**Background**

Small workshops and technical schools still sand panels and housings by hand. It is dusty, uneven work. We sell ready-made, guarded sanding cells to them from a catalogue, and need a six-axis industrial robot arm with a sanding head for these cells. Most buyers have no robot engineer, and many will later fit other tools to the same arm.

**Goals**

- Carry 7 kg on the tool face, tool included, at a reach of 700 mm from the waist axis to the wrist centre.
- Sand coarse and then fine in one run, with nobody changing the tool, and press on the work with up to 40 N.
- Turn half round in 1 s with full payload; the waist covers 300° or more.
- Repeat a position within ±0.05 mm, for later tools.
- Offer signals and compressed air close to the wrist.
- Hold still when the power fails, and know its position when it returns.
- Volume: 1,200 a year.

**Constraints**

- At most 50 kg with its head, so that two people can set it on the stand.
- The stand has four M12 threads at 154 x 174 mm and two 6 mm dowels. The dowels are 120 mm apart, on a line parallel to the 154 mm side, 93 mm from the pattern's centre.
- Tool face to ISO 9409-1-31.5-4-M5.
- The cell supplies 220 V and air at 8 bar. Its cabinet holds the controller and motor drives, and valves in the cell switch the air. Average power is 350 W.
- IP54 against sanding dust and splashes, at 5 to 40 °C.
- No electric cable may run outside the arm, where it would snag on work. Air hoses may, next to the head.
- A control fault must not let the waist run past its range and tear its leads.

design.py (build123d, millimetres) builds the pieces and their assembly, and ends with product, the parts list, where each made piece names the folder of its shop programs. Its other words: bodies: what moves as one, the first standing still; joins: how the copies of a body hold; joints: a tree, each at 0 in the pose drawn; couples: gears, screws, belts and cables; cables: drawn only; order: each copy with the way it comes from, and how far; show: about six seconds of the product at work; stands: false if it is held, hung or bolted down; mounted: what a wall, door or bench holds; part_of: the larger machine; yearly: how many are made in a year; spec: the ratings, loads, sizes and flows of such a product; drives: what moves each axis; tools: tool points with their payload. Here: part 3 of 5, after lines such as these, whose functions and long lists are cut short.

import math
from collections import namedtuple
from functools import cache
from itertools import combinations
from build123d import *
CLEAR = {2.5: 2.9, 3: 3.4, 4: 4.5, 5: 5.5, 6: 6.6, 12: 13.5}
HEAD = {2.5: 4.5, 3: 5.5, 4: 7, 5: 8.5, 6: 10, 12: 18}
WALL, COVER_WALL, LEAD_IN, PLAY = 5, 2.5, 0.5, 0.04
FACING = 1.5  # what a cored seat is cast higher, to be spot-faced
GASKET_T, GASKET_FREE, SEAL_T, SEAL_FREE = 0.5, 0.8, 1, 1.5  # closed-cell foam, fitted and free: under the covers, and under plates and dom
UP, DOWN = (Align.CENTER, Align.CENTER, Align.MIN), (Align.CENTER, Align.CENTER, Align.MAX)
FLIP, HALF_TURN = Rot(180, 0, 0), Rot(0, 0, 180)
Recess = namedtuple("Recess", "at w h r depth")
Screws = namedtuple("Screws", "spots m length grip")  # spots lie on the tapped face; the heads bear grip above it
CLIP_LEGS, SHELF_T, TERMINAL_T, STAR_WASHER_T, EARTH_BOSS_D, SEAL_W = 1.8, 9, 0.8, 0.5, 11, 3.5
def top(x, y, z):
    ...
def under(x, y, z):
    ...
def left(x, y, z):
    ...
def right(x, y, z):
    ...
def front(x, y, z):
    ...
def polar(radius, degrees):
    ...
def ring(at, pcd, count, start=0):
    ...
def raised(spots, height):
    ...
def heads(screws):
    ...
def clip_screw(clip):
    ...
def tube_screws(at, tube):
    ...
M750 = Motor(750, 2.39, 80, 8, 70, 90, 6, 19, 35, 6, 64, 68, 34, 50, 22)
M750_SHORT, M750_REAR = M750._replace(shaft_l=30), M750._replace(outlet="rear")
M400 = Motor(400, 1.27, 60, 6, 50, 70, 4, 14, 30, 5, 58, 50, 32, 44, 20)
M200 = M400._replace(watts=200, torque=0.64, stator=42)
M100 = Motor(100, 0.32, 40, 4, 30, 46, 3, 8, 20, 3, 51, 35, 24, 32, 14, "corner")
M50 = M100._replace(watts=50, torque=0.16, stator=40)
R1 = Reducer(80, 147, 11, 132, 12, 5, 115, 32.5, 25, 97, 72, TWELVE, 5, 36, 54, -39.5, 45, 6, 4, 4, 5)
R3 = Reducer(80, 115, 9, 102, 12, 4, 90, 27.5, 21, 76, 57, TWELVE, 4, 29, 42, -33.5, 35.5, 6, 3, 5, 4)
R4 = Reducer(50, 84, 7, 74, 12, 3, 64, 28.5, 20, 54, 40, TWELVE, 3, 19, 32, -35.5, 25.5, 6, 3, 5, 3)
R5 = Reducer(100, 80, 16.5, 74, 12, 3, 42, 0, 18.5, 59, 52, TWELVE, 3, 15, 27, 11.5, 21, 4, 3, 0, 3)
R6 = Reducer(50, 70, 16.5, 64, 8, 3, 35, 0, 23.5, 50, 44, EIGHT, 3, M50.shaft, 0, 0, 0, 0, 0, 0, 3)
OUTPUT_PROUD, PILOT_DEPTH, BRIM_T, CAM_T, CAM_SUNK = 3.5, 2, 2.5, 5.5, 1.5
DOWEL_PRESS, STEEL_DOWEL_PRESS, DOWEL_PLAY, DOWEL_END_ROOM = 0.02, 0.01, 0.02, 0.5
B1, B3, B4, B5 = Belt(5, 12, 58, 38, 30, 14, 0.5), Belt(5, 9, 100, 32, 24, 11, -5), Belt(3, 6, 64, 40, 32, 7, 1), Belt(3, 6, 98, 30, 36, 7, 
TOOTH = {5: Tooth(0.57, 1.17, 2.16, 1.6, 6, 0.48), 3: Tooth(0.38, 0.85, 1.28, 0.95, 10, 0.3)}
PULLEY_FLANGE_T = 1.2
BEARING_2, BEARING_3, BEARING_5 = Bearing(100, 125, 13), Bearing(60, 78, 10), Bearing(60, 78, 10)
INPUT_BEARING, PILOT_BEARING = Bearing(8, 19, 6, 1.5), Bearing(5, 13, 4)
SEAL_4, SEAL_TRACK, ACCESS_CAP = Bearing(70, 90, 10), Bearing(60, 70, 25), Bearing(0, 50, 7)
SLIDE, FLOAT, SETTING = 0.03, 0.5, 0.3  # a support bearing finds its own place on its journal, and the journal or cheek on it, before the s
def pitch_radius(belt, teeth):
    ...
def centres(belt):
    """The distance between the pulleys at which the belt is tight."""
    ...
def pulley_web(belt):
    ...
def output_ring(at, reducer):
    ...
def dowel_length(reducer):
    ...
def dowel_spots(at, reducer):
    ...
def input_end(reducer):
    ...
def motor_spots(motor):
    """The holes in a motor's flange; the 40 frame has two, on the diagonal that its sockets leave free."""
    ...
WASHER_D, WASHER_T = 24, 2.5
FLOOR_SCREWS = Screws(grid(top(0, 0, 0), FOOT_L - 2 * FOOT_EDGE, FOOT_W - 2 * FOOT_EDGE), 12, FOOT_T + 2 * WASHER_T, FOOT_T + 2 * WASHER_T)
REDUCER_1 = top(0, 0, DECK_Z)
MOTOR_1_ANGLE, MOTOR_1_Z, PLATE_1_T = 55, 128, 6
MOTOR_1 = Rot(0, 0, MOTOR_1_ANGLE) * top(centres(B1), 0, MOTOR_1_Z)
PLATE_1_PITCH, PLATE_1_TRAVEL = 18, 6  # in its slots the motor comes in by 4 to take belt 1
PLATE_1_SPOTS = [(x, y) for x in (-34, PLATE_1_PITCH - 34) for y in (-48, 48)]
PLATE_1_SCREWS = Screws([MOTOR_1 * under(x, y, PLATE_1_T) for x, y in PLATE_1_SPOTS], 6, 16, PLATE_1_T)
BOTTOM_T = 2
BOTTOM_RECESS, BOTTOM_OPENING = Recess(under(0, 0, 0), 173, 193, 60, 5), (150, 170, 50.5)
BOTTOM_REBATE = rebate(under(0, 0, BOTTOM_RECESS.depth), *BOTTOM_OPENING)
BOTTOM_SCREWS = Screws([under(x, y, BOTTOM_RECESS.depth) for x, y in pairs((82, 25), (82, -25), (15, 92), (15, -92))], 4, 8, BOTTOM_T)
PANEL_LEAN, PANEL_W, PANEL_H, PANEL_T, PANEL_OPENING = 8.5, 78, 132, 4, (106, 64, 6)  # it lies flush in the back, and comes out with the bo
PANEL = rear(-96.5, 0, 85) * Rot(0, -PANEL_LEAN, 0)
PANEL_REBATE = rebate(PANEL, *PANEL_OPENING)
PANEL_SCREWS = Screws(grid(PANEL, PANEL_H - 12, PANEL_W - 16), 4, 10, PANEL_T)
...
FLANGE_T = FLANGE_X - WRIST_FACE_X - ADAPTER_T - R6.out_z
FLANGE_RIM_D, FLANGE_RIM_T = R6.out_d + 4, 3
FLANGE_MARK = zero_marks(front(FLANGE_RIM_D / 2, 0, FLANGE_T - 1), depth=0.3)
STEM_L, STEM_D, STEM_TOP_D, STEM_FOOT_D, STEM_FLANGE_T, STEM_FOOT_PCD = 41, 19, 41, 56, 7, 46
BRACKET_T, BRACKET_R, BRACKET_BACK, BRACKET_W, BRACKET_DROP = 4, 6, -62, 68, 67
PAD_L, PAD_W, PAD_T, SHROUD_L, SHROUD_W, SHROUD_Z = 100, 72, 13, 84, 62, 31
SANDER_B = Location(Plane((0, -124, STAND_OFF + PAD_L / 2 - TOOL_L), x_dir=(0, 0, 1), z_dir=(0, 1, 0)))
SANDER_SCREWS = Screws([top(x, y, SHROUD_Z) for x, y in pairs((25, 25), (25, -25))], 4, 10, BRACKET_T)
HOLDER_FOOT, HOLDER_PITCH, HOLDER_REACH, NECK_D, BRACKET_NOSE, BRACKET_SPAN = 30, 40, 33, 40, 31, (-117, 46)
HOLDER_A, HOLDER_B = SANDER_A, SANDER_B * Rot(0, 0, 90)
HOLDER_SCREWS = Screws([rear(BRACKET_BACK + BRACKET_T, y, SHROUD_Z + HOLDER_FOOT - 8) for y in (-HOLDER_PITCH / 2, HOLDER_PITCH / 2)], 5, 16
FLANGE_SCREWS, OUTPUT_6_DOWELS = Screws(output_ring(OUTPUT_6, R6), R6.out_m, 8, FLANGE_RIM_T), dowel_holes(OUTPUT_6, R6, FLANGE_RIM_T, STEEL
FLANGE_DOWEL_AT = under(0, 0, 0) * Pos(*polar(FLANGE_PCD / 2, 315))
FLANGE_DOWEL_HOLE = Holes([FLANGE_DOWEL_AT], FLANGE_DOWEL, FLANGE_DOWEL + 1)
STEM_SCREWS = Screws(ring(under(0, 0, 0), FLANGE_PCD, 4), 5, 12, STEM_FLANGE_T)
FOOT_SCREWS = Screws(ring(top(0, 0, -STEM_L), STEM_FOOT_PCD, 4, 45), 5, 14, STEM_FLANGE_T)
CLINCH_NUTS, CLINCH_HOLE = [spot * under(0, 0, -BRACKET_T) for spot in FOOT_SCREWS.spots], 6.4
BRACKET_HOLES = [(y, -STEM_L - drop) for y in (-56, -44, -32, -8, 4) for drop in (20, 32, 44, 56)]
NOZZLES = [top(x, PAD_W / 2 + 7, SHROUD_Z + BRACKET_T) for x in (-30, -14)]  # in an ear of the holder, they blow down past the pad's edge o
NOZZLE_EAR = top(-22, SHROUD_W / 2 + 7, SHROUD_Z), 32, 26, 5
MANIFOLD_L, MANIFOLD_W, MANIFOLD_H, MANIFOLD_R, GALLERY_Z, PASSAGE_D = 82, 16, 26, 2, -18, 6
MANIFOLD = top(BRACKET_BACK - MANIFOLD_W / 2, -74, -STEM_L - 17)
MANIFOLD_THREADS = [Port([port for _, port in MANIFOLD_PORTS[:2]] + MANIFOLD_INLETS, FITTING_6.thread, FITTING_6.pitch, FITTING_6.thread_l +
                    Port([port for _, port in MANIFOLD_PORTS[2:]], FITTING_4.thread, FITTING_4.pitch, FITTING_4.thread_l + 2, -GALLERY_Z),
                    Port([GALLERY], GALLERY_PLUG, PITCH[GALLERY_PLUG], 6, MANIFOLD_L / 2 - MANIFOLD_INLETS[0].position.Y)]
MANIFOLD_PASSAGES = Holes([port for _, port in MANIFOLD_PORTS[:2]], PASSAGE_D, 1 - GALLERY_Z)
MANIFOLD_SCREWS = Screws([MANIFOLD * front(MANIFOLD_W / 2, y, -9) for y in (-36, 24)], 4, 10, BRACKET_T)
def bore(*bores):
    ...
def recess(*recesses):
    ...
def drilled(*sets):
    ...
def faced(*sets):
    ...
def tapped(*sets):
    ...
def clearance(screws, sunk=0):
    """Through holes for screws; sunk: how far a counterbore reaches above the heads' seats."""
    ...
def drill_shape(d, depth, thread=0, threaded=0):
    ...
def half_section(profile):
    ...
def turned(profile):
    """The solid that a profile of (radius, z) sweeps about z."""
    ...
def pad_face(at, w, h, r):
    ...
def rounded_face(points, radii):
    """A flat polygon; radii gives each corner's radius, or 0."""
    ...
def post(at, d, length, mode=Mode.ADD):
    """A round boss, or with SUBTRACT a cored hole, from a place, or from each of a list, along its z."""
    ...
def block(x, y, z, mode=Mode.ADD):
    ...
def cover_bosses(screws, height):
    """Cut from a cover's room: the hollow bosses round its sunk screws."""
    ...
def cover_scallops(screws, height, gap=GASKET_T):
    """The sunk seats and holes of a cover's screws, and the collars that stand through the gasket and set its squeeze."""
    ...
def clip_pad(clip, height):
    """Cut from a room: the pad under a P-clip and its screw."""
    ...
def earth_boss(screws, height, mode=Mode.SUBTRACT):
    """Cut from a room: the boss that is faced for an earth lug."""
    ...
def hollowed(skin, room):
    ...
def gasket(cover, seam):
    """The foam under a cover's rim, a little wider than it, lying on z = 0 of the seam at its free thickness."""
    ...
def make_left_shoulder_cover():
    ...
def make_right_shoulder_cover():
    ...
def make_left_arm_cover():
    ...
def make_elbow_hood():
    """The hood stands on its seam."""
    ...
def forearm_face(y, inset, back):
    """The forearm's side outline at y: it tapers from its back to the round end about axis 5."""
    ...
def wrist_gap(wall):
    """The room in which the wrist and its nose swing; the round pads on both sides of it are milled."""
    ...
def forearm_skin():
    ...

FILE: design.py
@cache
def forearm_room():
    with BuildPart() as room:
        extrude(forearm_face(-FOREARM_SEAM - 6, WALL + 1, FOREARM_X + 6), 2 * FOREARM_SEAM + 12, dir=(0, 1, 0))
        add(wrist_gap(WALL - 0.5), mode=Mode.SUBTRACT)
        block((PLATE_5_PAD.at.position.X - 28, 330), (MOTOR_5_Y - 7, MOTOR_5_Y + 2), (-60, 60), Mode.SUBTRACT)
        post(raised(FOREARM_COVER_SCREWS.spots + FOREARM_RIGHT_SCREWS.spots, 8), 8, -20, Mode.SUBTRACT)
        extrude(pad_face(MOTOR_5 * Pos(0, 0, 6), M100.frame + 5, M100.frame + 2, 6), -20)
        extrude(pad_face(PORTS_WINDOW * Pos(0, 0, 6), *PORTS_OPENING), -22)
        post(TUBE_4_AT * Pos(0, 0, FACING), 50, 30)
        post(front(SPIGOT_X - 8, 0, 0), TUBE_4.head - 5, 22)
        post(ACCESS.at, ACCESS.d + 9, -ACCESS.depth - 3, Mode.SUBTRACT)
        post(ACCESS.at * Pos(0, 0, 5), ACCESS_NECK.d - 3, -ACCESS.depth - 12)
        clip_pad(WRIST_CLIP, 7)
        earth_boss(FOREARM_EARTH, 13)
        x, y, z = FOREARM_EARTH.spots[0].position
        block((FOREARM_X, x), (y + 1, y + 13), (z - 4, z + 4), Mode.SUBTRACT)
        for side in (left, right):  # the cheeks are solid round reducer 5 and its support bearing
            post(AXIS_5 * side(0, 0, 0) * Pos(0, 0, WRIST_GAP + 2), 2 * FOREARM_R - 6, REDUCER_5_Y - WRIST_GAP - 2, Mode.SUBTRACT)
        extrude(pad_face(CARRIER * Pos(-TAIL_L / 2, 0, FACING), TAIL_L, TAIL_W, TAIL_R), -10, mode=Mode.SUBTRACT)
        post(AXIS_5 * left(0, WRIST_GAP - 4, 0), R5.od - 5, 24)
        post(AXIS_5 * right(0, 4 - WRIST_GAP, 0), BEARING_5_SHOULDER.d - 4, 24)
    return room.part


def make_forearm():
    with BuildPart() as forearm:
        add(hollowed(forearm_skin(), forearm_room()))
        bore(PILOT_4, TUBE_4_SEAT, SEAT_5, BEARING_5_ENTRY, BEARING_5_SEAT, BEARING_5_SHOULDER, ACCESS, ACCESS_NECK)
        recess(PLATE_5_PAD, TAIL_SEAT, PORTS_REBATE)
        clearance(OUTPUT_4_SCREWS)
        tapped(CARRIER_SCREWS, PLATE_5_SCREWS, FOREARM_COVER_SCREWS, FOREARM_RIGHT_SCREWS, PORTS_SCREWS, clip_screw(WRIST_CLIP), FOREARM_EARTH, tube_screws(TUBE_4_AT, TUBE_4))
        faced(OUTPUT_4_FACE, FOREARM_EARTH_FACE, FOREARM_MARKS)
        drilled(OUTPUT_4_DOWELS)
    return forearm.part


@cache
def forearm_cover_parts():
    (y0, a), (y1, b), (y2, c) = FOREARM_COVER_INSETS
    with BuildPart() as skin:
        loft([forearm_face(y, inset, FOREARM_X + inset / 10) for y, inset in FOREARM_COVER_INSETS])
        cover_scallops(FOREARM_COVER_SCREWS, 14)
    with BuildPart() as room:
        loft([forearm_face(y, inset, FOREARM_X + COVER_WALL + inset / 10) for y, inset in ((y0 - 1, a + 2.4), (y1 - 2, b + 1.6), (y2 - COVER_WALL, c + 0.5))])
        cover_bosses(FOREARM_COVER_SCREWS, 14)
    return skin.part, room.part


@cache
def make_forearm_cover():
    return hollowed(*forearm_cover_parts())


# ================================================================ wrist
def wrist_face(y, inset):
    r, h = WRIST_R - inset, WRIST_NOSE_D / 2 - inset
    x, z = polar(r, 90 - CAP_TILT)
    ends = [(x, y, z), (WRIST_FACE_X, y, h), (WRIST_FACE_X, y, -h), (x, y, -z)]
    return Face(Wire([*Wire.make_polygon(ends, close=False).edges(), Edge.make_three_point_arc(ends[3], (-r, y, 0), ends[0])]))


@cache
def wrist_skin():
    with BuildPart() as skin:
        loft([wrist_face(y, inset) for y, inset in ((-WRIST_Y, 1.2), (0, 0.4), (WRIST_Y, 1.2))], ruled=True)
        with Locations(front(0, 0, 0)):  # the corners run out into the round nose
            add(turned([(0, -50), (70, -50), (70, 10), (WRIST_NOSE_D / 2, WRIST_FACE_X), (0, WRIST_FACE_X)]), mode=Mode.INTERSECT)
    return skin.part


@cache
def wrist_room():
    y = WRIST_INSIDE
    with BuildPart() as room:
        post(left(0, -y, 0), 2 * (WRIST_R - 7), 2 * y)
        extrude(pad_face(CAP, CAP_L + 10, 2 * y + 4, 3), -8, mode=Mode.SUBTRACT)
        post(PILOT_BEARING_SEAT.at, PILOT_BEARING.od + 4, -PILOT_BEARING_RELIEF.depth - 3, Mode.SUBTRACT)
        earth_boss(WRIST_EARTH, 9)
        extrude(pad_face(ADAPTER * Pos(0, 0, 8), 2 * y, 2 * y - 0.2, 4), -45)
        extrude(pad_face(CAP * Pos(0, 0, 10), *CAP_OPENING), -22)
        post(WRIST_WINDOW.at * Pos(0, 0, 8), WRIST_WINDOW.d - 5, -20)
    return room.part


def make_wrist():
    with BuildPart() as wrist:
        add(hollowed(wrist_skin(), wrist_room()))
        bore(RELIEF_5, PILOT_5, PILOT_BEARING_SEAT, PILOT_BEARING_RELIEF, WRIST_WINDOW, PILOT_6)
        with BuildSketch(Plane(RELIEF_5.at)):
            Circle(RELIEF_5.d / 2)
            Circle(RELIEF_5.d / 2 - HEADS_5_GROOVE_W, mode=Mode.SUBTRACT)
        extrude(amount=-HEADS_5_GROOVE_DEPTH, mode=Mode.SUBTRACT)
        recess(CAP_RECESS, CAP_REBATE)
        clearance(OUTPUT_5_SCREWS, sunk=DRIVER_WAY)
        tapped(ADAPTER_SCREWS, JOURNAL_5_SCREWS, CAP_SCREWS, WRIST_EARTH)
        drilled(OUTPUT_5_DOWELS)
        faced(WRIST_EARTH_FACE, WRIST_MARKS)
    return wrist.part


# ================================================================ turned pieces
def turned_part(profile):
    with BuildPart() as part:
        revolve(half_section(profile), Axis.Z)
    return part.part


def tube_profile(t):
    """A cable tube hangs from its flange at z = 0. Both mouths flare, and the collar above the flange is the tongue's."""
    r, head, flare, end = t.bore / 2, t.head / 2 - PLAY, (t.od - t.bore) / 4, TUBE_FLANGE_T + t.tongue
    lead = min(LEAD_IN, (head - t.od / 2) / 2)
    collar = [(head, end), (head, TUBE_FLANGE_T)] if t.tongue else []
    tail = [(t.od / 2, -t.head_l), (t.od / 2, -t.length), (r + flare, -t.length), (r, 3 * flare - t.length)]
    return [(r + 1, end), *collar, (t.flange / 2, TUBE_FLANGE_T), (t.flange / 2, 0), (head, 0), (head, lead - t.head_l), (head - lead, -t.head_l), *tail, (r, end - 2)]


def make_waist_tube():
    with BuildPart() as tube:
        revolve(half_section(tube_profile(TUBE_1)), Axis.Z)
        clearance(tube_screws(Pos(), TUBE_1))
    return tube.part


def make_roll_tube():
    end, r = TUBE_FLANGE_T + TUBE_4.tongue, TUBE_4.head / 2
    with BuildPart() as tube:
        revolve(half_section(tube_profile(TUBE_4)), Axis.Z)
        block((-r, r), (-r, 0), (end - TONGUE_L, end), Mode.SUBTRACT)
        clearance(tube_screws(Pos(), TUBE_4))
    return tube.part


def lining(j):
    return Lining(j.sleeve_bore, j.bore, j.flange_t + j.reach)


def sleeve_profile(s):
    """A journal's lining hangs from its flange at z = 0; its barb snaps into the recess in the journal's end."""
    r, shank, barb, end = s.bore / 2, s.od / 2 - PLAY, s.od / 2 + BARB, -s.length
    return [(r + 0.8, TUBE_FLANGE_T), (s.od / 2 + 3, TUBE_FLANGE_T), (s.od / 2 + 3, 0), (shank, 0), (shank, end + BARB_L - 0.2), (barb, end + BARB_L - 0.2), (barb, end + 2),
            (shank - 0.2, end), (r + 0.4, end), (r, end + 0.4), (r, TUBE_FLANGE_T - 0.8)]


def make_elbow_sleeve():
    return turned_part(sleeve_profile(lining(JOURNAL_3)))


def journal_profile(j):
    r, seat, register, shoulder = j.bore / 2, (j.bearing.d - SLIDE) / 2, (j.bearing.d + 4 - SETTING) / 2, j.bearing.w + FLOAT - j.reach
    return [(r + LEAD_IN, j.flange_t), (j.flange / 2, j.flange_t), (j.flange / 2, 0), (register, 0), (register, shoulder + LEAD_IN), (register - LEAD_IN, shoulder), (seat, shoulder),
            (seat, LEAD_IN - j.reach), (seat - LEAD_IN, -j.reach), (r + 2 * BARB, -j.reach), (r + 2 * BARB, BARB_L - j.reach), (r, BARB_L - j.reach), (r, j.flange_t - LEAD_IN)]


def make_elbow_journal():
    j = JOURNAL_3
    with BuildPart() as part:
        revolve(half_section(journal_profile(j)), Axis.Z)
        with Locations((0, 0, j.flange_t)), PolarLocations(j.pcd / 2, 4, 45):
            Hole(CLEAR[j.m] / 2, j.flange_t)
    return part.part


def wrist_journal_profile():
    """A cup whose floor lies on the wrist's right face at z = 0."""
    r, seat = JOURNAL_5_BORE / 2, (BEARING_5.d - SLIDE) / 2
    return [(0, 0), (seat - LEAD_IN, 0), (seat, LEAD_IN), (seat, JOURNAL_5_L - LEAD_IN), (seat - LEAD_IN, JOURNAL_5_L), (r + 1, JOURNAL_5_L), (r, JOURNAL_5_L - 1), (r, JOURNAL_5_FLOOR), (0, JOURNAL_5_FLOOR)]


def two_flats(d, across):
    Circle(d / 2)
    Rectangle(d, across, mode=Mode.INTERSECT)


def make_wrist_journal():
    with BuildPart() as part:
        revolve(half_section(wrist_journal_profile()), Axis.Z)
        clearance(seen_from(JOURNAL_5, JOURNAL_5_SCREWS))
        with BuildSketch(Plane(GRIP)):
            two_flats(GRIP_HOLE, GRIP_FLATS)
        extrude(amount=-JOURNAL_5_FLOOR, mode=Mode.SUBTRACT)
    return part.part

def shoulder_journal_profile():
    r, rim, seat, shoulder = JOURNAL_2_BORE / 2, (JOURNAL_2_OD - PLAY) / 2, (BEARING_2.d - SLIDE) / 2, JOURNAL_2_T + CHEEK_Y + HUB_RIGHT - FLOAT
    end, mouth = JOURNAL_2.position.Y - JOURNAL_2_END, JOURNAL_2_T + 2
    return [(r + LEAD_IN, end), (seat - LEAD_IN, end), (seat, end - LEAD_IN), (seat, shoulder), (seat + 3, shoulder), (seat + 3, JOURNAL_2_T), (rim, JOURNAL_2_T), (rim, LEAD_IN), (rim - LEAD_IN, 0),
            (r + mouth, 0), (r, mouth), (r, end - LEAD_IN)]


def seen_from(at, screws):
    """The same screws in the frame of a piece that stands at this place."""
    return screws._replace(spots=[at.inverse() * spot for spot in screws.spots])


def make_shoulder_journal():
    with BuildPart() as part:
        revolve(half_section(shoulder_journal_profile()), Axis.Z)
        clearance(seen_from(JOURNAL_2, JOURNAL_2_SCREWS), sunk=JOURNAL_2_T)
        tapped(seen_from(JOURNAL_2, HUB_BLOCK_SCREWS))
    return part.part


def stop_profile(s):
    """A stop pin in the frame of its place."""
    shank, tip, foot = (s.shank - BOND) / 2, s.tip / 2, -s.sunk - s.shank_l
    return [(0, foot), (shank - LEAD_IN, foot), (shank, foot + LEAD_IN), (shank, -s.sunk), (tip, s.cone_l - s.sunk), (tip, s.reach - LEAD_IN), (tip - LEAD_IN, s.reach), (0, s.reach)]


def make_stop_pin():
    return turned_part(stop_profile(STOP_1))


def make_elbow_stop_pin():
    return turned_part(stop_profile(STOP_3))


def input_shaft_profile():
    """Its flange lies on wave generator 5 at z = 0. Its inner end runs in the wrist's bearing, and its outer end, through the carrier's, takes the pulley."""
    inner, outer, seat, pilot = (PILOT_BEARING.d - 0.01) / 2, (INPUT_BEARING.d + 0.006) / 2, (PULLEY_SEAT_D - BOND) / 2, (R5.bore - BOND) / 2  # the bearings' seats are g6 and k6
    foot, shoulder, end = PILOT_BEARING_AT.position.Y - INPUT_5.position.Y, R5.in_z - INPUT_BEARING.flange, pulley_web(B5)
    collar = foot + PILOT_BEARING.w + 0.2
    return [(0, foot), (inner - LEAD_IN, foot), (inner, foot + LEAD_IN), (inner, collar), (inner + 1, collar), (inner + 1, 1 - CAM_T), (pilot - 0.3, 1 - CAM_T), (pilot, 1.3 - CAM_T), (pilot, 0), (R5.in_d / 2, 0),
            (R5.in_d / 2, INPUT_FLANGE_T), (outer + 1.5, INPUT_FLANGE_T), (outer + 1.5, shoulder), (outer, shoulder), (outer, PULLEY_SEAT_Z - 0.2), (outer - 0.2, PULLEY_SEAT_Z), (seat, PULLEY_SEAT_Z),
            (seat, end - 0.3), (seat - 0.3, end), (0, end)]


def make_pitch_input_shaft():
    with BuildPart() as shaft:
        revolve(half_section(input_shaft_profile()), Axis.Z)
        clearance(seen_from(INPUT_5, INPUT_5_SCREWS))
        with Locations(PITCH_SET_SCREWS.spots), Locations((FLAT_RUN_OUT, 0)):
            Box(10, PULLEY_SEAT_D, 2, align=(Align.MAX, Align.CENTER, Align.MIN), mode=Mode.SUBTRACT)
    return shaft.part


def tip_radius(belt, teeth):
    return round(pitch_radius(belt, teeth) - TOOTH[belt.pitch].land, 2)


def root_radius(belt, teeth):
    return tip_radius(belt, teeth) - TOOTH[belt.pitch].depth


def groove_side(belt, teeth, offset=0):
    """One side of the groove on +x, or a path so far off it: the root's centre, the flank's foot and head, the tip's centre, and the mouth."""
    tooth, tip = TOOTH[belt.pitch], tip_radius(belt, teeth)
    centre, along, across = Vector(root_radius(belt, teeth) + tooth.root_r, 0), Vector(polar(1, tooth.flank)), Vector(polar(1, tooth.flank + 90))
    start = centre + across * (tooth.root_r + tooth.tip_r)
    corner = start + along * (math.sqrt(start.dot(along) ** 2 - start.length ** 2 + (tip - tooth.tip_r) ** 2) - start.dot(along))
    return centre, centre + across * (tooth.root_r - offset), corner - across * (tooth.tip_r + offset), corner, corner.normalized() * (tip + offset)


def toothed_rim(belt, teeth, z):
    """A pulley's teeth from z up, on a rim that reaches 0.5 under their roots."""
    _, foot, head, corner, mouth = groove_side(belt, teeth)
    root, step, arc = root_radius(belt, teeth), 360 / teeth, Edge.make_three_point_arc
    side = [Edge.make_line(foot, head), arc(head, corner + (head + mouth - corner * 2).normalized() * TOOTH[belt.pitch].tip_r, mouth)]
    land = arc(mouth, polar(tip_radius(belt, teeth), step / 2), Vector(mouth.X, -mouth.Y).rotate(Axis.Z, step))
    pitch = [*(edge.mirror(Plane.XZ) for edge in side[::-1]), arc((foot.X, -foot.Y), (root, 0), foot), *side, land]
    outline = Wire([edge.rotate(Axis.Z, step * k) for k in range(teeth) for edge in pitch])
    extrude(Face(outline, [Wire.make_circle(root - 0.5)]).moved(Pos(0, 0, z)), belt.face, dir=(0, 0, 1))


def pulley_profile(reducer, belt, r):
    """A reducer's pulley sits on the input end at z = 0 and is centred by its skirt."""
    pilot, web, collar = (reducer.in_d + PLAY) / 2, pulley_web(belt), tip_radius(belt, belt.driven) - 1
    skirt = [(collar, belt.neck), (collar, -reducer.skirt)] if belt.neck > -reducer.skirt else []
    return [(reducer.bore / 2, web), (r, web), (r, belt.neck), *skirt, (pilot + 0.3, -reducer.skirt), (pilot, 0.3 - reducer.skirt), (pilot, 0), (reducer.bore / 2, 0)]


def reducer_pulley(reducer, belt):
    with BuildPart() as pulley:
        revolve(half_section(pulley_profile(reducer, belt, root_radius(belt, belt.driven) - 0.2)), Axis.Z)
        toothed_rim(belt, belt.driven, belt.neck)
        with PolarLocations(reducer.in_pcd / 2, reducer.in_n):
            Cylinder(CLEAR[reducer.in_m] / 2, pulley_web(belt), align=UP, mode=Mode.SUBTRACT)
    return pulley.part


def make_waist_pulley():
    return reducer_pulley(R1, B1)


def make_elbow_pulley():
    return reducer_pulley(R3, B3)


def make_roll_pulley():
    return reducer_pulley(R4, B4)


def pitch_pulley_profile(r):
    """In the input shaft's frame; it is recessed over the bearing."""
    hole, recess_r = PULLEY_SEAT_D / 2, INPUT_BEARING.od / 2 + 0.5
    return [(hole, pulley_web(B5)), (r, pulley_web(B5)), (r, B5.neck), (recess_r, B5.neck), (recess_r, PULLEY_SEAT_Z), (hole, PULLEY_SEAT_Z)]


def make_pitch_pulley():
    with BuildPart() as pulley:
        revolve(half_section(pitch_pulley_profile(root_radius(B5, B5.driven) - 0.2)), Axis.Z)
        toothed_rim(B5, B5.driven, B5.neck)
        post(PITCH_SET_SCREWS.spots, PITCH_SET_SCREWS.m, tip_radius(B5, B5.driven), Mode.SUBTRACT)
    return pulley.part


def adapter_profile():
    """The adapter lies on the wrist's nose at z = 0. Motor 6 hangs on its spigot; its face is relieved under the flexspline's diaphragm."""
    r, pilot, seat, spigot, relief, rim = ADAPTER_RIM_D / 2, (M50.pilot + PLAY) / 2, (R6.od + PLAY) / 2, (ADAPTER_SPIGOT_D - PLAY) / 2, R6.out_d / 2, ADAPTER_T + ADAPTER_RIM_L
    return [(seat + 0.3, rim), (r, rim), (r, 0), (spigot, 0), (spigot, 0.3 - ADAPTER_SPIGOT_L), (spigot - 0.3, -ADAPTER_SPIGOT_L), (pilot, -ADAPTER_SPIGOT_L), (pilot, ADAPTER_T - 1), (relief, ADAPTER_T - 1),
            (relief, ADAPTER_T), (seat, ADAPTER_T), (seat, rim - 0.3)]


def make_motor_adapter():
    with BuildPart() as adapter:
        revolve(half_section(adapter_profile()), Axis.Z)
        clearance(seen_from(ADAPTER, ADAPTER_SCREWS), sunk=ADAPTER_T)
        post(ADAPTER_THREADS, R6.m, -ADAPTER_T - ADAPTER_SPIGOT_L, Mode.SUBTRACT)
    return adapter.part


def flange_profile():
    """The flange's face lies on z = 0; its floor keeps the grease in the reducer above it, and the tool's holes end in it."""
    r, rim, pilot, step = FLANGE_D / 2, FLANGE_RIM_D / 2, (R6.out_d + PLAY) / 2, FLANGE_T - FLANGE_RIM_T
    return [(pilot, FLANGE_T + 1.5), (rim, FLANGE_T + 1.5), (rim, step), (r, step), (r, LEAD_IN), (r - LEAD_IN, 0), (FLANGE_RECESS_D / 2 + LEAD_IN, 0), (FLANGE_RECESS_D / 2, LEAD_IN),
            (FLANGE_RECESS_D / 2, FLANGE_RECESS_DEPTH), (0, FLANGE_RECESS_DEPTH), (0, FLANGE_T), (pilot, FLANGE_T)]


def make_tool_flange():
    with BuildPart() as flange:
        revolve(half_section(flange_profile()), Axis.Z)
        clearance(FLANGE_SCREWS, sunk=FLANGE_T)
        tapped(STEM_SCREWS)
        drilled(FLANGE_DOWEL_HOLE, OUTPUT_6_DOWELS)
        faced(FLANGE_MARK)
    return flange.part


def stem_profile():
    spigot, r, t = (FLANGE_RECESS_D - PLAY) / 2, STEM_D / 2, STEM_FLANGE_T
    return [(0, 3), (spigot - LEAD_IN, 3), (spigot, 3 - LEAD_IN), (spigot, 0), (STEM_TOP_D / 2, 0), (STEM_TOP_D / 2, -t), (r, -t), (r, t - STEM_L), (STEM_FOOT_D / 2, t - STEM_L), (STEM_FOOT_D / 2, -STEM_L), (0, -STEM_L)]


def make_tool_stem():
    with BuildPart() as stem:
        revolve(half_section(stem_profile()), Axis.Z)
        post(STEM_SCREWS.spots, CLEAR[STEM_SCREWS.m], STEM_L, Mode.SUBTRACT)  # the same holes in the foot let a driver through
        clearance(FOOT_SCREWS)
        post(FLANGE_DOWEL_AT, FLANGE_DOWEL, STEM_FLANGE_T + 1, Mode.SUBTRACT)
    return stem.part


# ================================================================ plates
def motor_holes(motor):
    Circle(motor.pilot / 2 + 0.15, mode=Mode.SUBTRACT)
    with Locations(*motor_spots(motor)):
        Circle(motor.m / 2, mode=Mode.SUBTRACT)


def motor_plate(outline, motor, spots, m, t, travel=4):
    """The motor is screwed to z = 0; slots along x let the belt be tightened."""
    with BuildPart() as plate:
        with BuildSketch():
            add(outline)
            motor_holes(motor)
            with Locations(*spots):
                SlotCenterToCenter(travel, CLEAR[m], mode=Mode.SUBTRACT)
        extrude(amount=t)
    return plate.part


def make_waist_motor_plate():
    half = [(-44, 58), (4, 58), (40, 33.5)]
    outline = rounded_face(half[::-1] + [(x, -y) for x, y in half], [3, 6, 8, 8, 6, 3])
    return motor_plate(outline, M750, [(x + 1, y) for x, y in PLATE_1_SPOTS], PLATE_1_SCREWS.m, PLATE_1_T, PLATE_1_TRAVEL)


def make_elbow_motor_plate():
    return motor_plate(pad_face(Pos(-20, 0), 100, M400.frame - 1, 6), M400, PLATE_3_SPOTS, PLATE_3_SCREWS.m, PLATE_3_T)


def make_pitch_motor_plate():
    return motor_plate(pad_face(Pos(), M100.frame + 2, 68, 5), M100, PLATE_5_SPOTS, PLATE_5_SCREWS.m, PLATE_5_T)


def bent_leg(corner, t, r, along, up, y0, y1):
    """A strip in the XZ plane with its inner corner at corner: one leg runs along x, the other along z."""
    (x, z), sx, sz = corner, math.copysign(1, along), math.copysign(1, up)
    points = [(x + along, z), (x, z), (x, z + up), (x - sx * t, z + up), (x - sx * t, z - sz * t), (x + along, z - sz * t)]
    extrude(rounded_face([(a, y0, b) for a, b in points], [0, r, 0, 0, r + t, 0]), y1 - y0, dir=(0, 1, 0))


def make_roll_motor_bracket():
    a, wing = (M200.frame - 1) / 2, 45
    half = [(-a, a), (-8, a), (-8, wing), (a, wing)]
    outline = rounded_face(half[::-1] + [(x, -y) for x, y in half], [4, 4, 2, 6, 6, 2, 4, 4])
    return motor_plate(outline, M200, [(x - 1, y) for x, y in BRACKET_4_SPOTS], BRACKET_4_SCREWS.m, BRACKET_4_T, BRACKET_4_TRAVEL)


def flat_plate(w, h, r, t, holes):
    """holes: pairs of a diameter and its places."""
    with BuildPart() as plate:
        with BuildSketch():
            RectangleRounded(w, h, r)
            for d, places in holes:
                with Locations(*places):
                    Circle(d / 2, mode=Mode.SUBTRACT)
        extrude(amount=t)
    return plate.part


def screw_holes(at, screws):
    return CLEAR[screws.m], [tuple(spot.position)[:2] for spot in seen_from(at, screws).spots]


BOTTOM = top(0, 0, BOTTOM_RECESS.depth - BOTTOM_T)
STUD_D, STUD_L, STANDOFF_THREAD, AIR_THREAD, NOZZLE_D = 3, 10, 8, 6, 0.8
UNION_M, UNION_HOLE, UNION_HEX, UNION_NUT_T, UNION_OUT, UNION_IN, UNION_INSERT = 10, 10.5, 12, 3, 8, 20, 13  # a push-in bulkhead union M10 x 1 for 4 mm tube
CLAMP_BASE = EYE_PAD.at * Pos(0, 0, -EYE_PAD.depth)
TIE_MOUNT_SCREW, TIE_MOUNT_SIZE = Screws([CLAMP_BASE * Pos(0, 0, EYE_SCREWS.grip)], 4, 6, 3.5), (16, 22, 9.5)


def make_bottom_plate():
    return flat_plate(BOTTOM_RECESS.w - 1, BOTTOM_RECESS.h - 1, BOTTOM_RECESS.r - 0.5, BOTTOM_T, [screw_holes(BOTTOM, BOTTOM_SCREWS)])


def make_connector_plate():
    return flat_plate(PANEL_H, PANEL_W, 6, PANEL_T, [screw_holes(PANEL, PANEL_SCREWS), (POWER_SOCKET_D, [POWER_SPOT]), (POWER_SCREWS.m, screw_holes(PANEL, POWER_SCREWS)[1]),
                                                     (SIGNAL_SOCKET_D, [SIGNAL_SPOT]), (UNION_HOLE, AIR_SPOTS), (STUD_D, BOARD_SPOTS)])


def make_port_plate():
    return flat_plate(PORTS_L, PORTS_W, 4, PORTS_T, [screw_holes(PORTS, PORTS_SCREWS), (USER_SOCKET_D, [USER_SOCKET_SPOT]), (UNION_HOLE, AIR_PORT_SPOTS), (AIR_THREAD, SPARE_PORT_SPOTS)])


def make_wrist_cap():
    return flat_plate(CAP_L, CAP_W, 3.5, CAP_T, [screw_holes(CAP, CAP_SCREWS)])


def make_clamp_base():
    return flat_plate(EYE_PAD.w - 6, EYE_PAD.h - 6, 6, EYE_SCREWS.grip, [screw_holes(CLAMP_BASE, EYE_SCREWS), (TIE_MOUNT_SCREW.m, [(0, 0)])])


def make_zero_plate():
    return flat_plate(ZERO_L, ZERO_H, ZERO_H / 2 - 0.5, ZERO_PLATE_T, [screw_holes(ZERO_PLATE, ZERO_PLATE_SCREWS), (ZERO_HOLE_D, [(0, 0)])])


def make_battery_board():
    with BuildPart() as board:
        add(flat_plate(BOARD_L, BOARD_W, 3, BOARD_T, [(3.2, BOARD_SPOTS), (2.6, [(CELL_SPOT[0] + s * 23.24, CELL_SPOT[1] - s * 6) for s in (1, -1)])]))  # pegs of a Keystone 2460 holder
        recess(Recess(top(-BOARD_L / 2, 0, BOARD_T), 2 * NOTCH_DEPTH, NOTCH_W, NOTCH_R, BOARD_T))
    return board.part


def make_zero_block():
    with BuildPart() as zero:
        extrude(pad_face(Pos(), ZERO_L, ZERO_H, ZERO_R), ZERO_BLOCK_T)
        clearance(seen_from(ZERO_BLOCK, ZERO_BLOCK_SCREWS), sunk=5)
    return zero.part


def carrier_blank(stock):
    """The carrier's outline, with stock on its rim and in its bore."""
    with BuildPart() as blank:
        with BuildSketch() as outline:
            Circle(CARRIER_D / 2 + stock)
            with Locations((-TAIL_L / 2, 0)):
                RectangleRounded(TAIL_L, TAIL_W, TAIL_R)
            fillet(outline.vertices().filter_by(lambda v: abs(abs(v.Y) - TAIL_W / 2) < 0.01).group_by(Axis.X)[-1], TAIL_R)
            Circle(INPUT_BEARING_SEAT.d / 2 - 2 * stock, mode=Mode.SUBTRACT)
        extrude(amount=CARRIER_T)
        clearance(seen_from(CARRIER, CARRIER_SCREWS))
    return blank.part


def make_pitch_carrier():
    with BuildPart() as carrier:
        add(carrier_blank(0))
        bore(INPUT_BEARING_SEAT)
        post(seen_from(CARRIER, SCREWS_5).spots, R5.m, -CARRIER_T, Mode.SUBTRACT)
    return carrier.part


def make_hub_clip_block():
    inner, outer = HUB_BLOCK_RADII
    with BuildPart() as part:
        with BuildSketch() as outline:
            Circle(outer)
            Circle(inner, mode=Mode.SUBTRACT)
            Polygon((0, 0), *(polar(2 * outer, side * HUB_BLOCK_SPAN / 2) for side in (-1, 1)), align=None, mode=Mode.INTERSECT)
            fillet(outline.vertices().filter_by(lambda v: abs(v.Y) > 1), 4)
        extrude(amount=HUB_BLOCK_T)
        clearance(seen_from(HUB_BLOCK, HUB_BLOCK_SCREWS))
        post(seen_from(HUB_BLOCK, clip_screw(HUB_CLIP)).spots, HUB_CLIP.m, -HUB_BLOCK_T, Mode.SUBTRACT)
    return part.part


def make_air_manifold():
    with BuildPart() as part:
        extrude(pad_face(Pos(), MANIFOLD_W, MANIFOLD_L, MANIFOLD_R), -MANIFOLD_H)
        drilled(MANIFOLD_PASSAGES)
        for port in MANIFOLD_THREADS:
            with Locations(port.spots):
                add(drill_shape(round(port.thread - port.pitch, 1), port.depth, port.thread, port.threaded), mode=Mode.SUBTRACT)
        tapped(seen_from(MANIFOLD, MANIFOLD_SCREWS))
    return part.part


def make_sander_bracket():
    wall = (BRACKET_BACK, BRACKET_BACK + BRACKET_T)
    with BuildPart() as bracket:
        bent_leg((wall[1], -STEM_L - BRACKET_T), BRACKET_T, BRACKET_R, BRACKET_NOSE - wall[1], BRACKET_T - BRACKET_DROP, -BRACKET_W / 2, BRACKET_W / 2)
        block(wall, BRACKET_SPAN, (-STEM_L - BRACKET_DROP, -STEM_L - BRACKET_T - BRACKET_R - 3))
        block(wall, (BRACKET_SPAN[0], -BRACKET_W / 2 - 24), (-STEM_L - BRACKET_DROP, SANDER_B.position.Z + HOLDER_PITCH / 2 + 8))  # carries the second sander
        for spots, d in ((FOOT_SCREWS.spots, CLINCH_HOLE), (ring(top(0, 0, -STEM_L), FLANGE_PCD, 4), 6), ([front(wall[1], y, z) for y, z in BRACKET_HOLES], 4.5)):
            post(spots, d, -BRACKET_T, Mode.SUBTRACT)
        clearance(MANIFOLD_SCREWS)
        clearance(HOLDER_SCREWS._replace(spots=[at * spot for at in (HOLDER_A, HOLDER_B) for spot in HOLDER_SCREWS.spots]))
    return bracket.part


@cache
def make_sander_holder():
    inside = BRACKET_BACK + 2 * BRACKET_T
    with BuildPart() as holder:
        bent_leg((inside, SHROUD_Z + BRACKET_T), BRACKET_T, BRACKET_R, HOLDER_REACH - inside, HOLDER_FOOT - BRACKET_T, -SHROUD_W / 2, SHROUD_W / 2)
        with BuildSketch(Plane.XY.offset(SHROUD_Z)), Locations((HOLDER_REACH / 2, 0)):  # the fork takes the sander's neck
            SlotCenterToCenter(HOLDER_REACH, NECK_D + 1)
        extrude(amount=BRACKET_T, mode=Mode.SUBTRACT)
        block((0, HOLDER_REACH), (-NECK_D / 2 - 0.5, NECK_D / 2 + 0.5), (SHROUD_Z, SHROUD_Z + BRACKET_T), Mode.SUBTRACT)
        extrude(pad_face(*NOZZLE_EAR), BRACKET_T)
        post(NOZZLES, AIR_THREAD, -BRACKET_T, Mode.SUBTRACT)
        clearance(SANDER_SCREWS)
        post(HOLDER_SCREWS.spots, CLEAR[HOLDER_SCREWS.m], -BRACKET_T, Mode.SUBTRACT)
    return holder.part


LEFT_SEAM, RIGHT_SEAM, ARM_SEAM_AT, FOREARM_SEAM_AT = left(0, SHOULDER_SEAM, 0), right(0, -SHOULDER_SEAM, 0), left(0, ARM_SEAM, 0), left(0, FOREARM_SEAM, 0)


def make_left_shoulder_gasket():
    return gasket(make_left_shoulder_cover(), LEFT_SEAM)


def make_right_shoulder_gasket():
    return gasket(make_right_shoulder_cover(), RIGHT_SEAM)


@cache
def make_arm_gasket():
    return gasket(make_left_arm_cover(), ARM_SEAM_AT)


def make_hood_gasket():
    return gasket(make_elbow_hood(), Pos())

@cache
def make_forearm_gasket():
    return gasket(make_forearm_cover(), FOREARM_SEAM_AT)


def plate_seal(seat):
    """A foam frame that lies in a rebate, inside the plate's screws."""
    with BuildPart() as seal:
        with BuildSketch():
            RectangleRounded(seat.w - 0.4, seat.h - 0.4, seat.r - 0.2)
            RectangleRounded(seat.w - 2 * SEAL_W, seat.h - 2 * SEAL_W, seat.r - SEAL_W, mode=Mode.SUBTRACT)
        extrude(amount=SEAL_FREE)
    return seal.part


def make_bottom_seal():
    return plate_seal(BOTTOM_REBATE)


def make_panel_seal():
    return plate_seal(PANEL_REBATE)


def make_port_seal():
    return plate_seal(PORTS_REBATE)


def make_cap_seal():
    return plate_seal(CAP_REBATE)


# ================================================================ bought pieces
@cache
def screw(m, length, button=False):
    """ISO 4762, or ISO 7380 with a button head."""
    crown = [(0.95 * m, 0), (0.95 * m, 0.1 * m), (0.75 * m, 0.36 * m), (0.42 * m, 0.55 * m)] if button else [(HEAD[m] / 2, 0), (HEAD[m] / 2, 0.9 * m), (HEAD[m] / 2 - 0.1 * m, m)]
    key = {2.5: 2, 3: 2.5, 4: 3, 5: 4, 6: 5, 12: 10}[m] - 0.5 * button
    with BuildPart() as part:
        revolve(half_section([(0, -length), (0.38 * m, -length), (m / 2, 0.12 * m - length), (m / 2, 0), *crown, (0, crown[-1][1])]), Axis.Z)
        with BuildSketch(Plane.XY.offset(crown[-1][1])):
            RegularPolygon(key / 2, 6, major_radius=False)
        extrude(amount=-0.55 * crown[-1][1], mode=Mode.SUBTRACT)
    return part.part


def fitted(at, screws, button=False):
    return [at * head * screw(screws.m, screws.length, button) for head in heads(screws)]


def sleeve(d, od, length):
    return turned_part([(d / 2, 0), (od / 2, 0), (od / 2, length), (d / 2, length)])


def pin(d, length):
    return turned_part([(0, 0), (d / 2 - 0.4, 0), (d / 2, 0.8), (d / 2, length - 0.8), (d / 2 - 0.4, length), (0, length)])


def output_dowels(at, reducer):
    return [spot * Pos(0, 0, DOWEL_END_ROOM - dowel_length(reducer) / 2) * pin(reducer.dowel, dowel_length(reducer)) for spot in dowel_spots(at, reducer)]


def slit_sleeve(d, od, length):
    """A spring pin, or a spring washer pressed flat."""
    with BuildPart() as part:
        add(sleeve(d, od, length))
        block((0, od), (-0.4, 0.4), (0, length), Mode.SUBTRACT)
    return part.part


def floor_washer():
    """ISO 7089 under DIN 7980, drawn as one."""
    with BuildPart() as part:
        add(sleeve(13, WASHER_D, WASHER_T))
        with Locations((0, 0, WASHER_T)):
            add(slit_sleeve(12.2, HEAD[FLOOR_SCREWS.m], WASHER_T))
    return part.part


def seal_track():
    r, rim, w = SEAL_TRACK.d / 2, SEAL_TRACK.od / 2, SEAL_TRACK.w
    return turned_part([(r, 0), (rim - 0.5, 0), (rim, 1.5), (rim, w), (r + 1, w), (r, w - 1)])


def plug(d, length, head, height):
    return turned_part([(0, -length), (d / 2, -length), (d / 2, 0), (head / 2, 0), (head / 2, height / 2), (head / 2 - height / 4, height), (0, height)])


def hub_saddle():
    r = M750.brake_d / 2
    with BuildPart() as part:
        revolve(half_section([(r, -SADDLE_L), (r + SADDLE_T, -SADDLE_L), (r + SADDLE_T, 0), (r, 0)]).moved(Rot(0, 0, -SADDLE_SPAN / 2)), Axis.Z, SADDLE_SPAN)
    return part.part


def cable_tie(r, hump, span):
    """Round a radius r, and over a hump of a larger one that spans so many degrees about +x; its head is left off."""
    def loop(t):
        a, b = span / 2, span / 2 + math.degrees(math.acos((r + t) / (hump + t)))
        return Wire([Edge.make_three_point_arc(polar(hump + t, -a), (hump + t, 0), polar(hump + t, a)), Edge.make_line(polar(hump + t, a), polar(r + t, b)),
                     Edge.make_three_point_arc(polar(r + t, b), (-r - t, 0), polar(r + t, -b)), Edge.make_line(polar(r + t, -b), polar(hump + t, -a))])

    with BuildPart() as part:
        extrude(Face(loop(TIE_T), [loop(0)]), TIE_W, dir=(0, 0, 1))
    return part.part


def tie_mount():
    """A saddle for a hose along x, with a tunnel for a cable tie."""
    w, length, h = TIE_MOUNT_SIZE
    with BuildPart() as part:
        extrude(pad_face(Pos(), w, length, 3), h)
        post(front(-w, 0, h + 9), length, 2 * w, Mode.SUBTRACT)
        block((-4, 4), (-length, length), (TIE_MOUNT_SCREW.grip, TIE_MOUNT_SCREW.grip + 2.5), Mode.SUBTRACT)
        block((-4, 4), (-5, 5), (TIE_MOUNT_SCREW.grip, h), Mode.SUBTRACT)
        Hole(CLEAR[TIE_MOUNT_SCREW.m] / 2)
    return part.part


def hexagon(across, height):
    with BuildPart() as bar:
        Cylinder(0.59 * across, height, align=UP)
        chamfer(bar.edges().filter_by(GeomType.CIRCLE), 0.08 * across)
        with BuildSketch():
            RegularPolygon(across / 2, 6, major_radius=False, rotation=30)
        extrude(amount=height, mode=Mode.INTERSECT)
    return bar.part


def standoff():
    with BuildPart() as part:
        add(hexagon(5.5, STANDOFF_H))
        for end in (FLIP, top(0, 0, STANDOFF_H)):
            post(end, STUD_D, -STANDOFF_THREAD, Mode.SUBTRACT)
    return part.part


def lock_nut(m):
    """ISO 10511."""
    across, flats_h, collar_d, height = {4: (7, 3.2, 6, 5), 5: (8, 4.7, 7, 6.2)}[m]
    with BuildPart() as part:
        add(hexagon(across, flats_h))
        Cylinder(collar_d / 2, height, align=UP)
        Cylinder(m / 2, height, align=UP, mode=Mode.SUBTRACT)
    return part.part


def clinch_nut(m):
    return turned_part([(m / 2, -0.9), (CLINCH_HOLE / 2, -0.9), (CLINCH_HOLE / 2, 0), (4.35, 0), (4.35, 2), (m / 2, 2)])


def p_clip(clip):
    """Band and lining are drawn as one."""
    with BuildPart() as part:
        post(left(0, -clip.width / 2, clip.d / 2 + clip.wall), clip.d + 2 * clip.wall, clip.width)
        block((-2, clip.reach + clip.m + 1), (1.2 - clip.width / 2, clip.width / 2 - 1.2), (0, CLIP_LEGS))
        post(left(0, -clip.width / 2, clip.d / 2 + clip.wall), clip.d, clip.width, Mode.SUBTRACT)
        post(Pos(clip.reach, 0), clip.m + 0.3, CLIP_LEGS, Mode.SUBTRACT)
    return part.part


TERMINAL_MOUTH, ON_STAR_WASHER = front(17, 0, 2.8), top(0, 0, STAR_WASHER_T)


def ring_terminal():
    with BuildPart() as part:
        Cylinder(4, TERMINAL_T, align=UP)
        block((0, 9), (-1.4, 1.4), (0, TERMINAL_T))
        post(TERMINAL_MOUTH, 5.3, -10)
        Cylinder(2.15, TERMINAL_T, align=UP, mode=Mode.SUBTRACT)
    return part.part


def star_washer():
    """DIN 6798 A for M4, pressed flat; its teeth are left plain."""
    return sleeve(4.3, 8, STAR_WASHER_T)


def coupling(c):
    """A keyed plug, latched in its cable socket."""
    with BuildPart() as part:
        extrude(pad_face(Pos(), c.h, c.w, 0.8), 0.7 * c.length)
        extrude(pad_face(Pos(), c.h - 2, c.w - 2, 0.5), c.length)
    return part.part


def strain_relief():
    """Its head lies on z = 0, and its barb behind the journal's floor; the two halves are drawn as one."""
    r, shank, back, tail = GRIP_CORD / 2, GRIP_HOLE / 2 - 0.1, -2.5, GRIP_HEAD - GRIP_L
    with BuildPart() as part:
        revolve(half_section([(r, 0), (shank, 0), (shank, back), (shank + 0.6, back), (shank - 0.8, tail), (r, tail)]), Axis.Z)
        Box(2 * GRIP_HOLE, GRIP_FLATS - 0.2, 2 * GRIP_L, mode=Mode.INTERSECT)
        with BuildSketch():
            two_flats(GRIP_HOLE + 3, GRIP_FLATS + 2.4)
            Circle(r, mode=Mode.SUBTRACT)
        extrude(amount=GRIP_HEAD)
    return part.part


def buffer(stop):
    return sleeve(STRETCH * stop.tip, stop.buffer, stop.reach)


def sealing_cap(cap):
    r = cap.od / 2
    return turned_part([(0, cap.w), (r, cap.w), (r, LEAD_IN), (r - LEAD_IN, 0), (r - 2, 0), (r - 2, cap.w - 1.5), (0, cap.w - 1.5)])


def keyway(motor, z0, z1, play=0.02, mode=Mode.SUBTRACT):
    block((0, motor.shaft / 2 + 0.4 * motor.key + 5 * play), (-motor.key / 2 - play, motor.key / 2 + play), (z0, z1), mode)


def motor_stator(m):
    """Flange face on z = 0, shaft along +z."""
    with BuildPart() as case:
        for radius, depth in ((m.pcd / 2 + 0.9 * m.m, m.flange), (0.515 * m.frame, m.stator)):
            with BuildSketch():
                Rectangle(m.frame, m.frame)
                Circle(radius, mode=Mode.INTERSECT)
            extrude(amount=-depth)
        Cylinder(m.pilot / 2, 2.5, align=UP)
        with Locations(*motor_spots(m)):
            Cylinder(CLEAR[m.m] / 2, m.flange, align=DOWN, mode=Mode.SUBTRACT)
        with Locations((0, 0, -m.flange)), Locations(*motor_spots(m)):
            Cylinder(HEAD[m.m] / 2 + 0.75, m.stator, align=DOWN, mode=Mode.SUBTRACT)
        post(top(0, 0, -m.flange - 5), m.frame / 2 + 1, m.flange + 5 - m.stator, Mode.SUBTRACT)
        Hole(m.shaft / 2 + 0.05)
    return case.part


def motor_rotor(m):
    end, r = -m.stator - m.brake_l - m.encoder_l / 2, m.shaft / 2
    with BuildPart() as rotor:
        revolve(half_section([(0, m.shaft_l), (r - LEAD_IN, m.shaft_l), (r, m.shaft_l - LEAD_IN), (r, -m.flange - 6), (m.frame / 4, -m.flange - 6), (m.frame / 4, 1 - m.stator), (r / 2, 1 - m.stator),
                              (r / 2, -m.stator - 5), (0.36 * m.brake_d, -m.stator - 5), (0.36 * m.brake_d, -m.stator - 8), (r / 2, -m.stator - 8),  # brake disc
                              (r / 2, end + 2), (0.3 * m.encoder_d, end + 2), (0.3 * m.encoder_d, end), (0, end)]), Axis.Z)  # code disc
        keyway(m, 5, m.shaft_l - 1, 0, Mode.ADD)
        post(top(0, 0, m.shaft_l), m.m, -2.5 * m.m, Mode.SUBTRACT)
    return rotor.part


SOCKET_L = 9


def power_plug(m):
    """The mouth of a motor's socket, with z along the lead: it points outward, backward, or round the motor from over a corner."""
    z = 6 - m.stator - m.brake_l
    return {"side": front(m.frame / 2 - 0.5, 0, z), "rear": Rot(0, 0, 30) * under(m.brake_d / 2 + 4.5, 0, z), "corner": Rot(0, 0, 45) * left(m.brake_d / 2 + 3, SOCKET_L / 2, z)}[m.outlet]


def encoder_plug(m):
    z = -m.stator - m.brake_l - m.encoder_l / 2
    return {"side": front(m.encoder_d / 2 + 3, 0, z), "rear": left(0, SOCKET_L, z - m.encoder_l / 2 - 3), "corner": Rot(0, 0, 45) * left(m.encoder_d / 2 + 2.5, SOCKET_L / 2, z)}[m.outlet]


def socket_block(mouth, size, length=SOCKET_L):
    extrude(pad_face(mouth, size, size, 0.5), -length)


def motor_brake(m):
    r, z = m.brake_d / 2, -m.stator
    with BuildPart() as brake:
        revolve(half_section([(m.shaft / 4 + 0.05, z), (r, z), (r, z - m.brake_l), (m.shaft / 4 + 0.05, z - m.brake_l), (m.shaft / 4 + 0.05, z - 8.2), (0.8 * r, z - 8.2), (0.8 * r, z - 4.8), (m.shaft / 4 + 0.05, z - 4.8)]), Axis.Z)
        socket_block(power_plug(m), 7 if m.outlet == "corner" else 9.2)
    return brake.part


def motor_encoder(m):
    r, z = m.encoder_d / 2, -m.stator - m.brake_l
    with BuildPart() as encoder:
        revolve(half_section([(r - 3, z), (r, z), (r, z - m.encoder_l + 2), (r - 2, z - m.encoder_l), (0, z - m.encoder_l), (0, z - m.encoder_l / 2 - 1), (r - 3, z - m.encoder_l / 2 - 1)]), Axis.Z)
        socket_block(encoder_plug(m), 5.5 if m.outlet == "corner" else 7, 5 if m.outlet == "side" else SOCKET_L)
    return encoder.part


def reducer_sizes(r):
    """The floor of the output's bearing, the radius of the circular spline, and the radius of the input shaft."""
    return r.out_z - 1.5 * r.out_m - 4, 0.36 * r.body, (r.in_pcd + r.in_m + 1) / 2 if r.in_d else r.bore / 2 + 4


def reducer_housing(r):
    floor, spline, shaft = reducer_sizes(r)
    body, rim = r.body / 2, r.out_z - OUTPUT_PROUD
    with BuildPart() as case:
        revolve(half_section([(shaft + 0.3, -r.depth), (body - LEAD_IN, -r.depth), (body, LEAD_IN - r.depth), (body, 0), (r.od / 2, 0), (r.od / 2, r.flange), (body, r.flange), (body, rim), (r.out_d / 2 + 0.1, rim),
                              (r.out_d / 2 + 0.1, floor), (spline, floor), (spline, 1.5 - r.depth), (shaft + 0.3, 1.5 - r.depth)]), Axis.Z)
        with Locations((0, 0, r.flange)), PolarLocations(r.pcd / 2, r.n, 180 / r.n):
            Hole(CLEAR[r.m] / 2, r.flange)
    return case.part


def reducer_output(r):
    floor, spline, shaft = reducer_sizes(r)
    with BuildPart() as disc:
        revolve(half_section([(shaft + 0.1, r.out_z), (r.out_d / 2 - LEAD_IN, r.out_z), (r.out_d / 2, r.out_z - LEAD_IN), (r.out_d / 2, floor + 0.1), (spline - 0.2, floor + 0.1),
                              (spline - 0.2, 2 - r.depth), (spline - 1.2, 2 - r.depth), (spline - 1.2, floor + 0.1), (shaft + 0.1, floor + 0.1)]), Axis.Z)  # with the flexspline's cup
        post(output_ring(Pos(), r), r.out_m, -1.5 * r.out_m - 2, Mode.SUBTRACT)
        post(dowel_spots(Pos(), r), r.dowel + DOWEL_PLAY, -dowel_length(r) / 2, Mode.SUBTRACT)
    return disc.part


def reducer_input(r, motor=None, end_screw=None):
    """The wave generator: on a hollow shaft, or keyed to a motor's and screwed to its end."""
    floor, spline, shaft = reducer_sizes(r)
    cam = (2.2 - r.depth, min(2.2 - r.depth + r.body / 8, floor - 0.5))
    hole = r.bore / 2 + 0.01 * bool(motor)
    end = [(hole, 0.5 - r.depth), (shaft, 0.5 - r.depth)] if motor else [(hole, r.in_z), (r.in_d / 2, r.in_z), (r.in_d / 2, -r.depth - 0.4), (shaft, -r.depth - 0.4)]
    with BuildPart() as part:
        revolve(half_section([*end, (shaft, cam[0]), (spline - 1.3, cam[0]), (spline - 1.3, cam[1]), (shaft, cam[1]), (shaft, r.out_z - 1), (hole, r.out_z - 1)]), Axis.Z)
        if motor:
            tip = end_screw.spots[0]
            post(tip, 2 * shaft - 1, end_screw.grip)
            clearance(end_screw)
            keyway(motor, -r.depth, tip.position.Z)
        else:
            post(ring(input_end(r), r.in_pcd, r.in_n), r.in_m, -1.5 * r.in_m - 1, Mode.SUBTRACT)
    return part.part


def hat_housing(r):
    """The crossed roller's outer ring, with the flexspline that is clamped to it by its brim."""
    spline, ring_r = r.body / 2, r.out_d / 2 + 0.1
    with BuildPart() as case:
        revolve(half_section([(spline, 0), (r.od / 2 - 0.3, 0), (r.od / 2, 0.3), (r.od / 2, r.flange - LEAD_IN), (r.od / 2 - LEAD_IN, r.flange), (ring_r, r.flange), (ring_r, BRIM_T), (spline + 0.5, BRIM_T),
                              (spline + 0.5, r.out_z - 1), (spline, r.out_z - 1)]), Axis.Z)
        with Locations((0, 0, r.flange)), PolarLocations(r.pcd / 2, r.n, 180 / r.n):
            Hole(CLEAR[r.m] / 2, r.flange)
    return case.part


def hat_output(r):
    """The inner ring, with the circular spline."""
    spline, rim = r.body / 2 + 0.7, r.out_d / 2
    with BuildPart() as disc:
        revolve(half_section([(spline, BRIM_T + 0.2), (rim, BRIM_T + 0.2), (rim, r.out_z - 0.3), (rim - 0.3, r.out_z), (spline, r.out_z)]), Axis.Z)
        post(output_ring(Pos(), r), r.out_m, -1.5 * r.out_m - 2, Mode.SUBTRACT)
        post(dowel_spots(Pos(), r), r.dowel + DOWEL_PLAY, -dowel_length(r) / 2, Mode.SUBTRACT)
    return disc.part


def hat_input(r, motor=None, end_screw=None):
    """The wave generator: a tapped plate, or with a hub that is keyed to a motor's shaft and screwed to its end."""
    face = top(0, 0, r.out_z - CAM_SUNK)
    with BuildPart() as part:
        post(face, r.body - 0.2, -CAM_T)
        if motor:
            post(face, r.bore + 8, CAM_SUNK - r.out_z)
        post(face, r.bore + 0.02 * bool(motor), -r.out_z, Mode.SUBTRACT)
        if motor:
            post(end_screw.spots, r.bore + 4, end_screw.grip)
            clearance(end_screw)
            keyway(motor, 0, end_screw.spots[0].position.Z)
        else:
            post(ring(input_end(r), r.in_pcd, r.in_n), r.in_m, -CAM_T, Mode.SUBTRACT)
    return part.part


Drive = namedtuple("Drive", "motor motor_at reducer reducer_at belt plate_t pulley_screw")
DRIVE_1 = Drive(M750_SHORT, MOTOR_1 * HALF_TURN, R1, REDUCER_1, B1, PLATE_1_T, 20)
DRIVE_3 = Drive(M400, MOTOR_3, R3, REDUCER_3, B3, PLATE_3_T, 10)
DRIVE_4 = Drive(M200, MOTOR_4 * Rot(0, 0, -90), R4, REDUCER_4, B4, BRACKET_4_T, 12)
DRIVE_5 = Drive(M100, MOTOR_5, R5, REDUCER_5, B5, PLATE_5_T, None)


def belt_place(d):
    """The belt's middle plane on the reducer's axis, x toward the motor."""
    at = d.reducer_at * input_end(d.reducer) * Pos(0, 0, d.belt.neck + d.belt.face / 2)
    seen = (at.inverse() * d.motor_at).position
    return at * Rot(0, 0, math.degrees(math.atan2(seen.Y, seen.X)))


def pulley_hub(d):
    """The motor pulley's hub radius, where it starts on the shaft, and where its teeth start and end."""
    middle, face = (d.motor_at.inverse() * belt_place(d)).position.Z, d.belt.face
    return min(d.motor.shaft / 2 + 7, pitch_radius(d.belt, d.belt.driver) - 1), d.plate_t + 1, middle - face / 2, middle + face / 2


def set_screw_place(d):
    _, start, teeth, _ = pulley_hub(d)
    return front(d.motor.shaft / 2 + 0.4 * d.motor.key + set_screw_size(d)[1], 0, (start + teeth - PULLEY_FLANGE_T) / 2)


def set_screw_size(d):
    return (4, 4) if d.motor.shaft > 8 else (3, 3)


def motor_pulley(d):
    hub, start, z0, z1 = pulley_hub(d)
    hole, rim, core, t = d.motor.shaft / 2 + 0.01, tip_radius(d.belt, d.belt.driver) + 2.2, root_radius(d.belt, d.belt.driver) - 0.2, PULLEY_FLANGE_T
    with BuildPart() as pulley:
        revolve(half_section([(hole, start), (hub, start), (hub, z0 - t), (rim, z0 - t), (rim, z0), (core, z0), (core, z1), (rim, z1), (rim, z1 + t), (hole, z1 + t)]), Axis.Z)
        toothed_rim(d.belt, d.belt.driver, z0)
        keyway(d.motor, start, z1 + t)
        post(front(0, 0, set_screw_place(d).position.Z), set_screw_size(d)[0], hub + 1, Mode.SUBTRACT)
    return pulley.part


def set_screw(m, length):
    with BuildPart() as part:
        Cylinder(m / 2, length, align=DOWN)
        with BuildSketch():
            RegularPolygon(m / 4, 6, major_radius=False)
        extrude(amount=-length / 2, mode=Mode.SUBTRACT)
    return part.part


def timing_belt(b):
    """Round the reducer's pulley at the origin and the motor's on +x; the teeth are left plain."""
    c, tooth = centres(b), TOOTH[b.pitch]

    def loop(r1, r2):
        a = math.degrees(math.asin((r1 - r2) / c))
        (x1, y1), (x2, y2) = polar(r1, 90 - a), polar(r2, 90 - a)
        return Wire([Edge.make_line((x1, y1), (c + x2, y2)), Edge.make_three_point_arc((c + x2, y2), (c + r2, 0), (c + x2, -y2)), Edge.make_line((c + x2, -y2), (x1, -y1)), Edge.make_three_point_arc((x1, -y1), (-r1, 0), (x1, y1))])

    tips = tip_radius(b, b.driven), tip_radius(b, b.driver)
    with BuildPart() as belt:
        extrude(Face(loop(*(r + tooth.land + tooth.back for r in tips)), [loop(*tips)]), b.width / 2, both=True)
    return belt.part


def bearing_ring(b, outer):
    middle, r = (b.d + b.od) / 4, (b.od if outer else b.d) / 2
    s = math.copysign(1, r - middle)
    lip = middle + s * (b.od - b.d) / 10
    edge = [(r, b.flange), (r + b.flange, b.flange), (r + b.flange, 0)] if outer and b.flange else [(r, 0.3), (r - 0.3 * s, 0)]
    return turned_part([*edge, (lip, 0), (lip, 1), (middle + 0.03 * s, 1), (middle + 0.03 * s, b.w - 1), (lip, b.w - 1), (lip, b.w), (r - 0.3 * s, b.w), (r, b.w - 0.3)])


def lip_seal(s):
    r, rim = s.d / 2, s.od / 2
    return turned_part([(rim, 0), (rim, s.w), (r, s.w), (r, s.w - 0.5), (r + 1, s.w - 2), (r + 1, 4), (r, 2.5), (r, 2), (r + 1.5, 0.5), (r + 3, 0.5), (r + 3, s.w - 2), (rim - 2, s.w - 2), (rim - 2, 0)])


def o_ring():
    with BuildPart() as part:
        Torus((O_RING_D + O_RING_CORD) / 2, O_RING_CORD / 2)
    return part.part
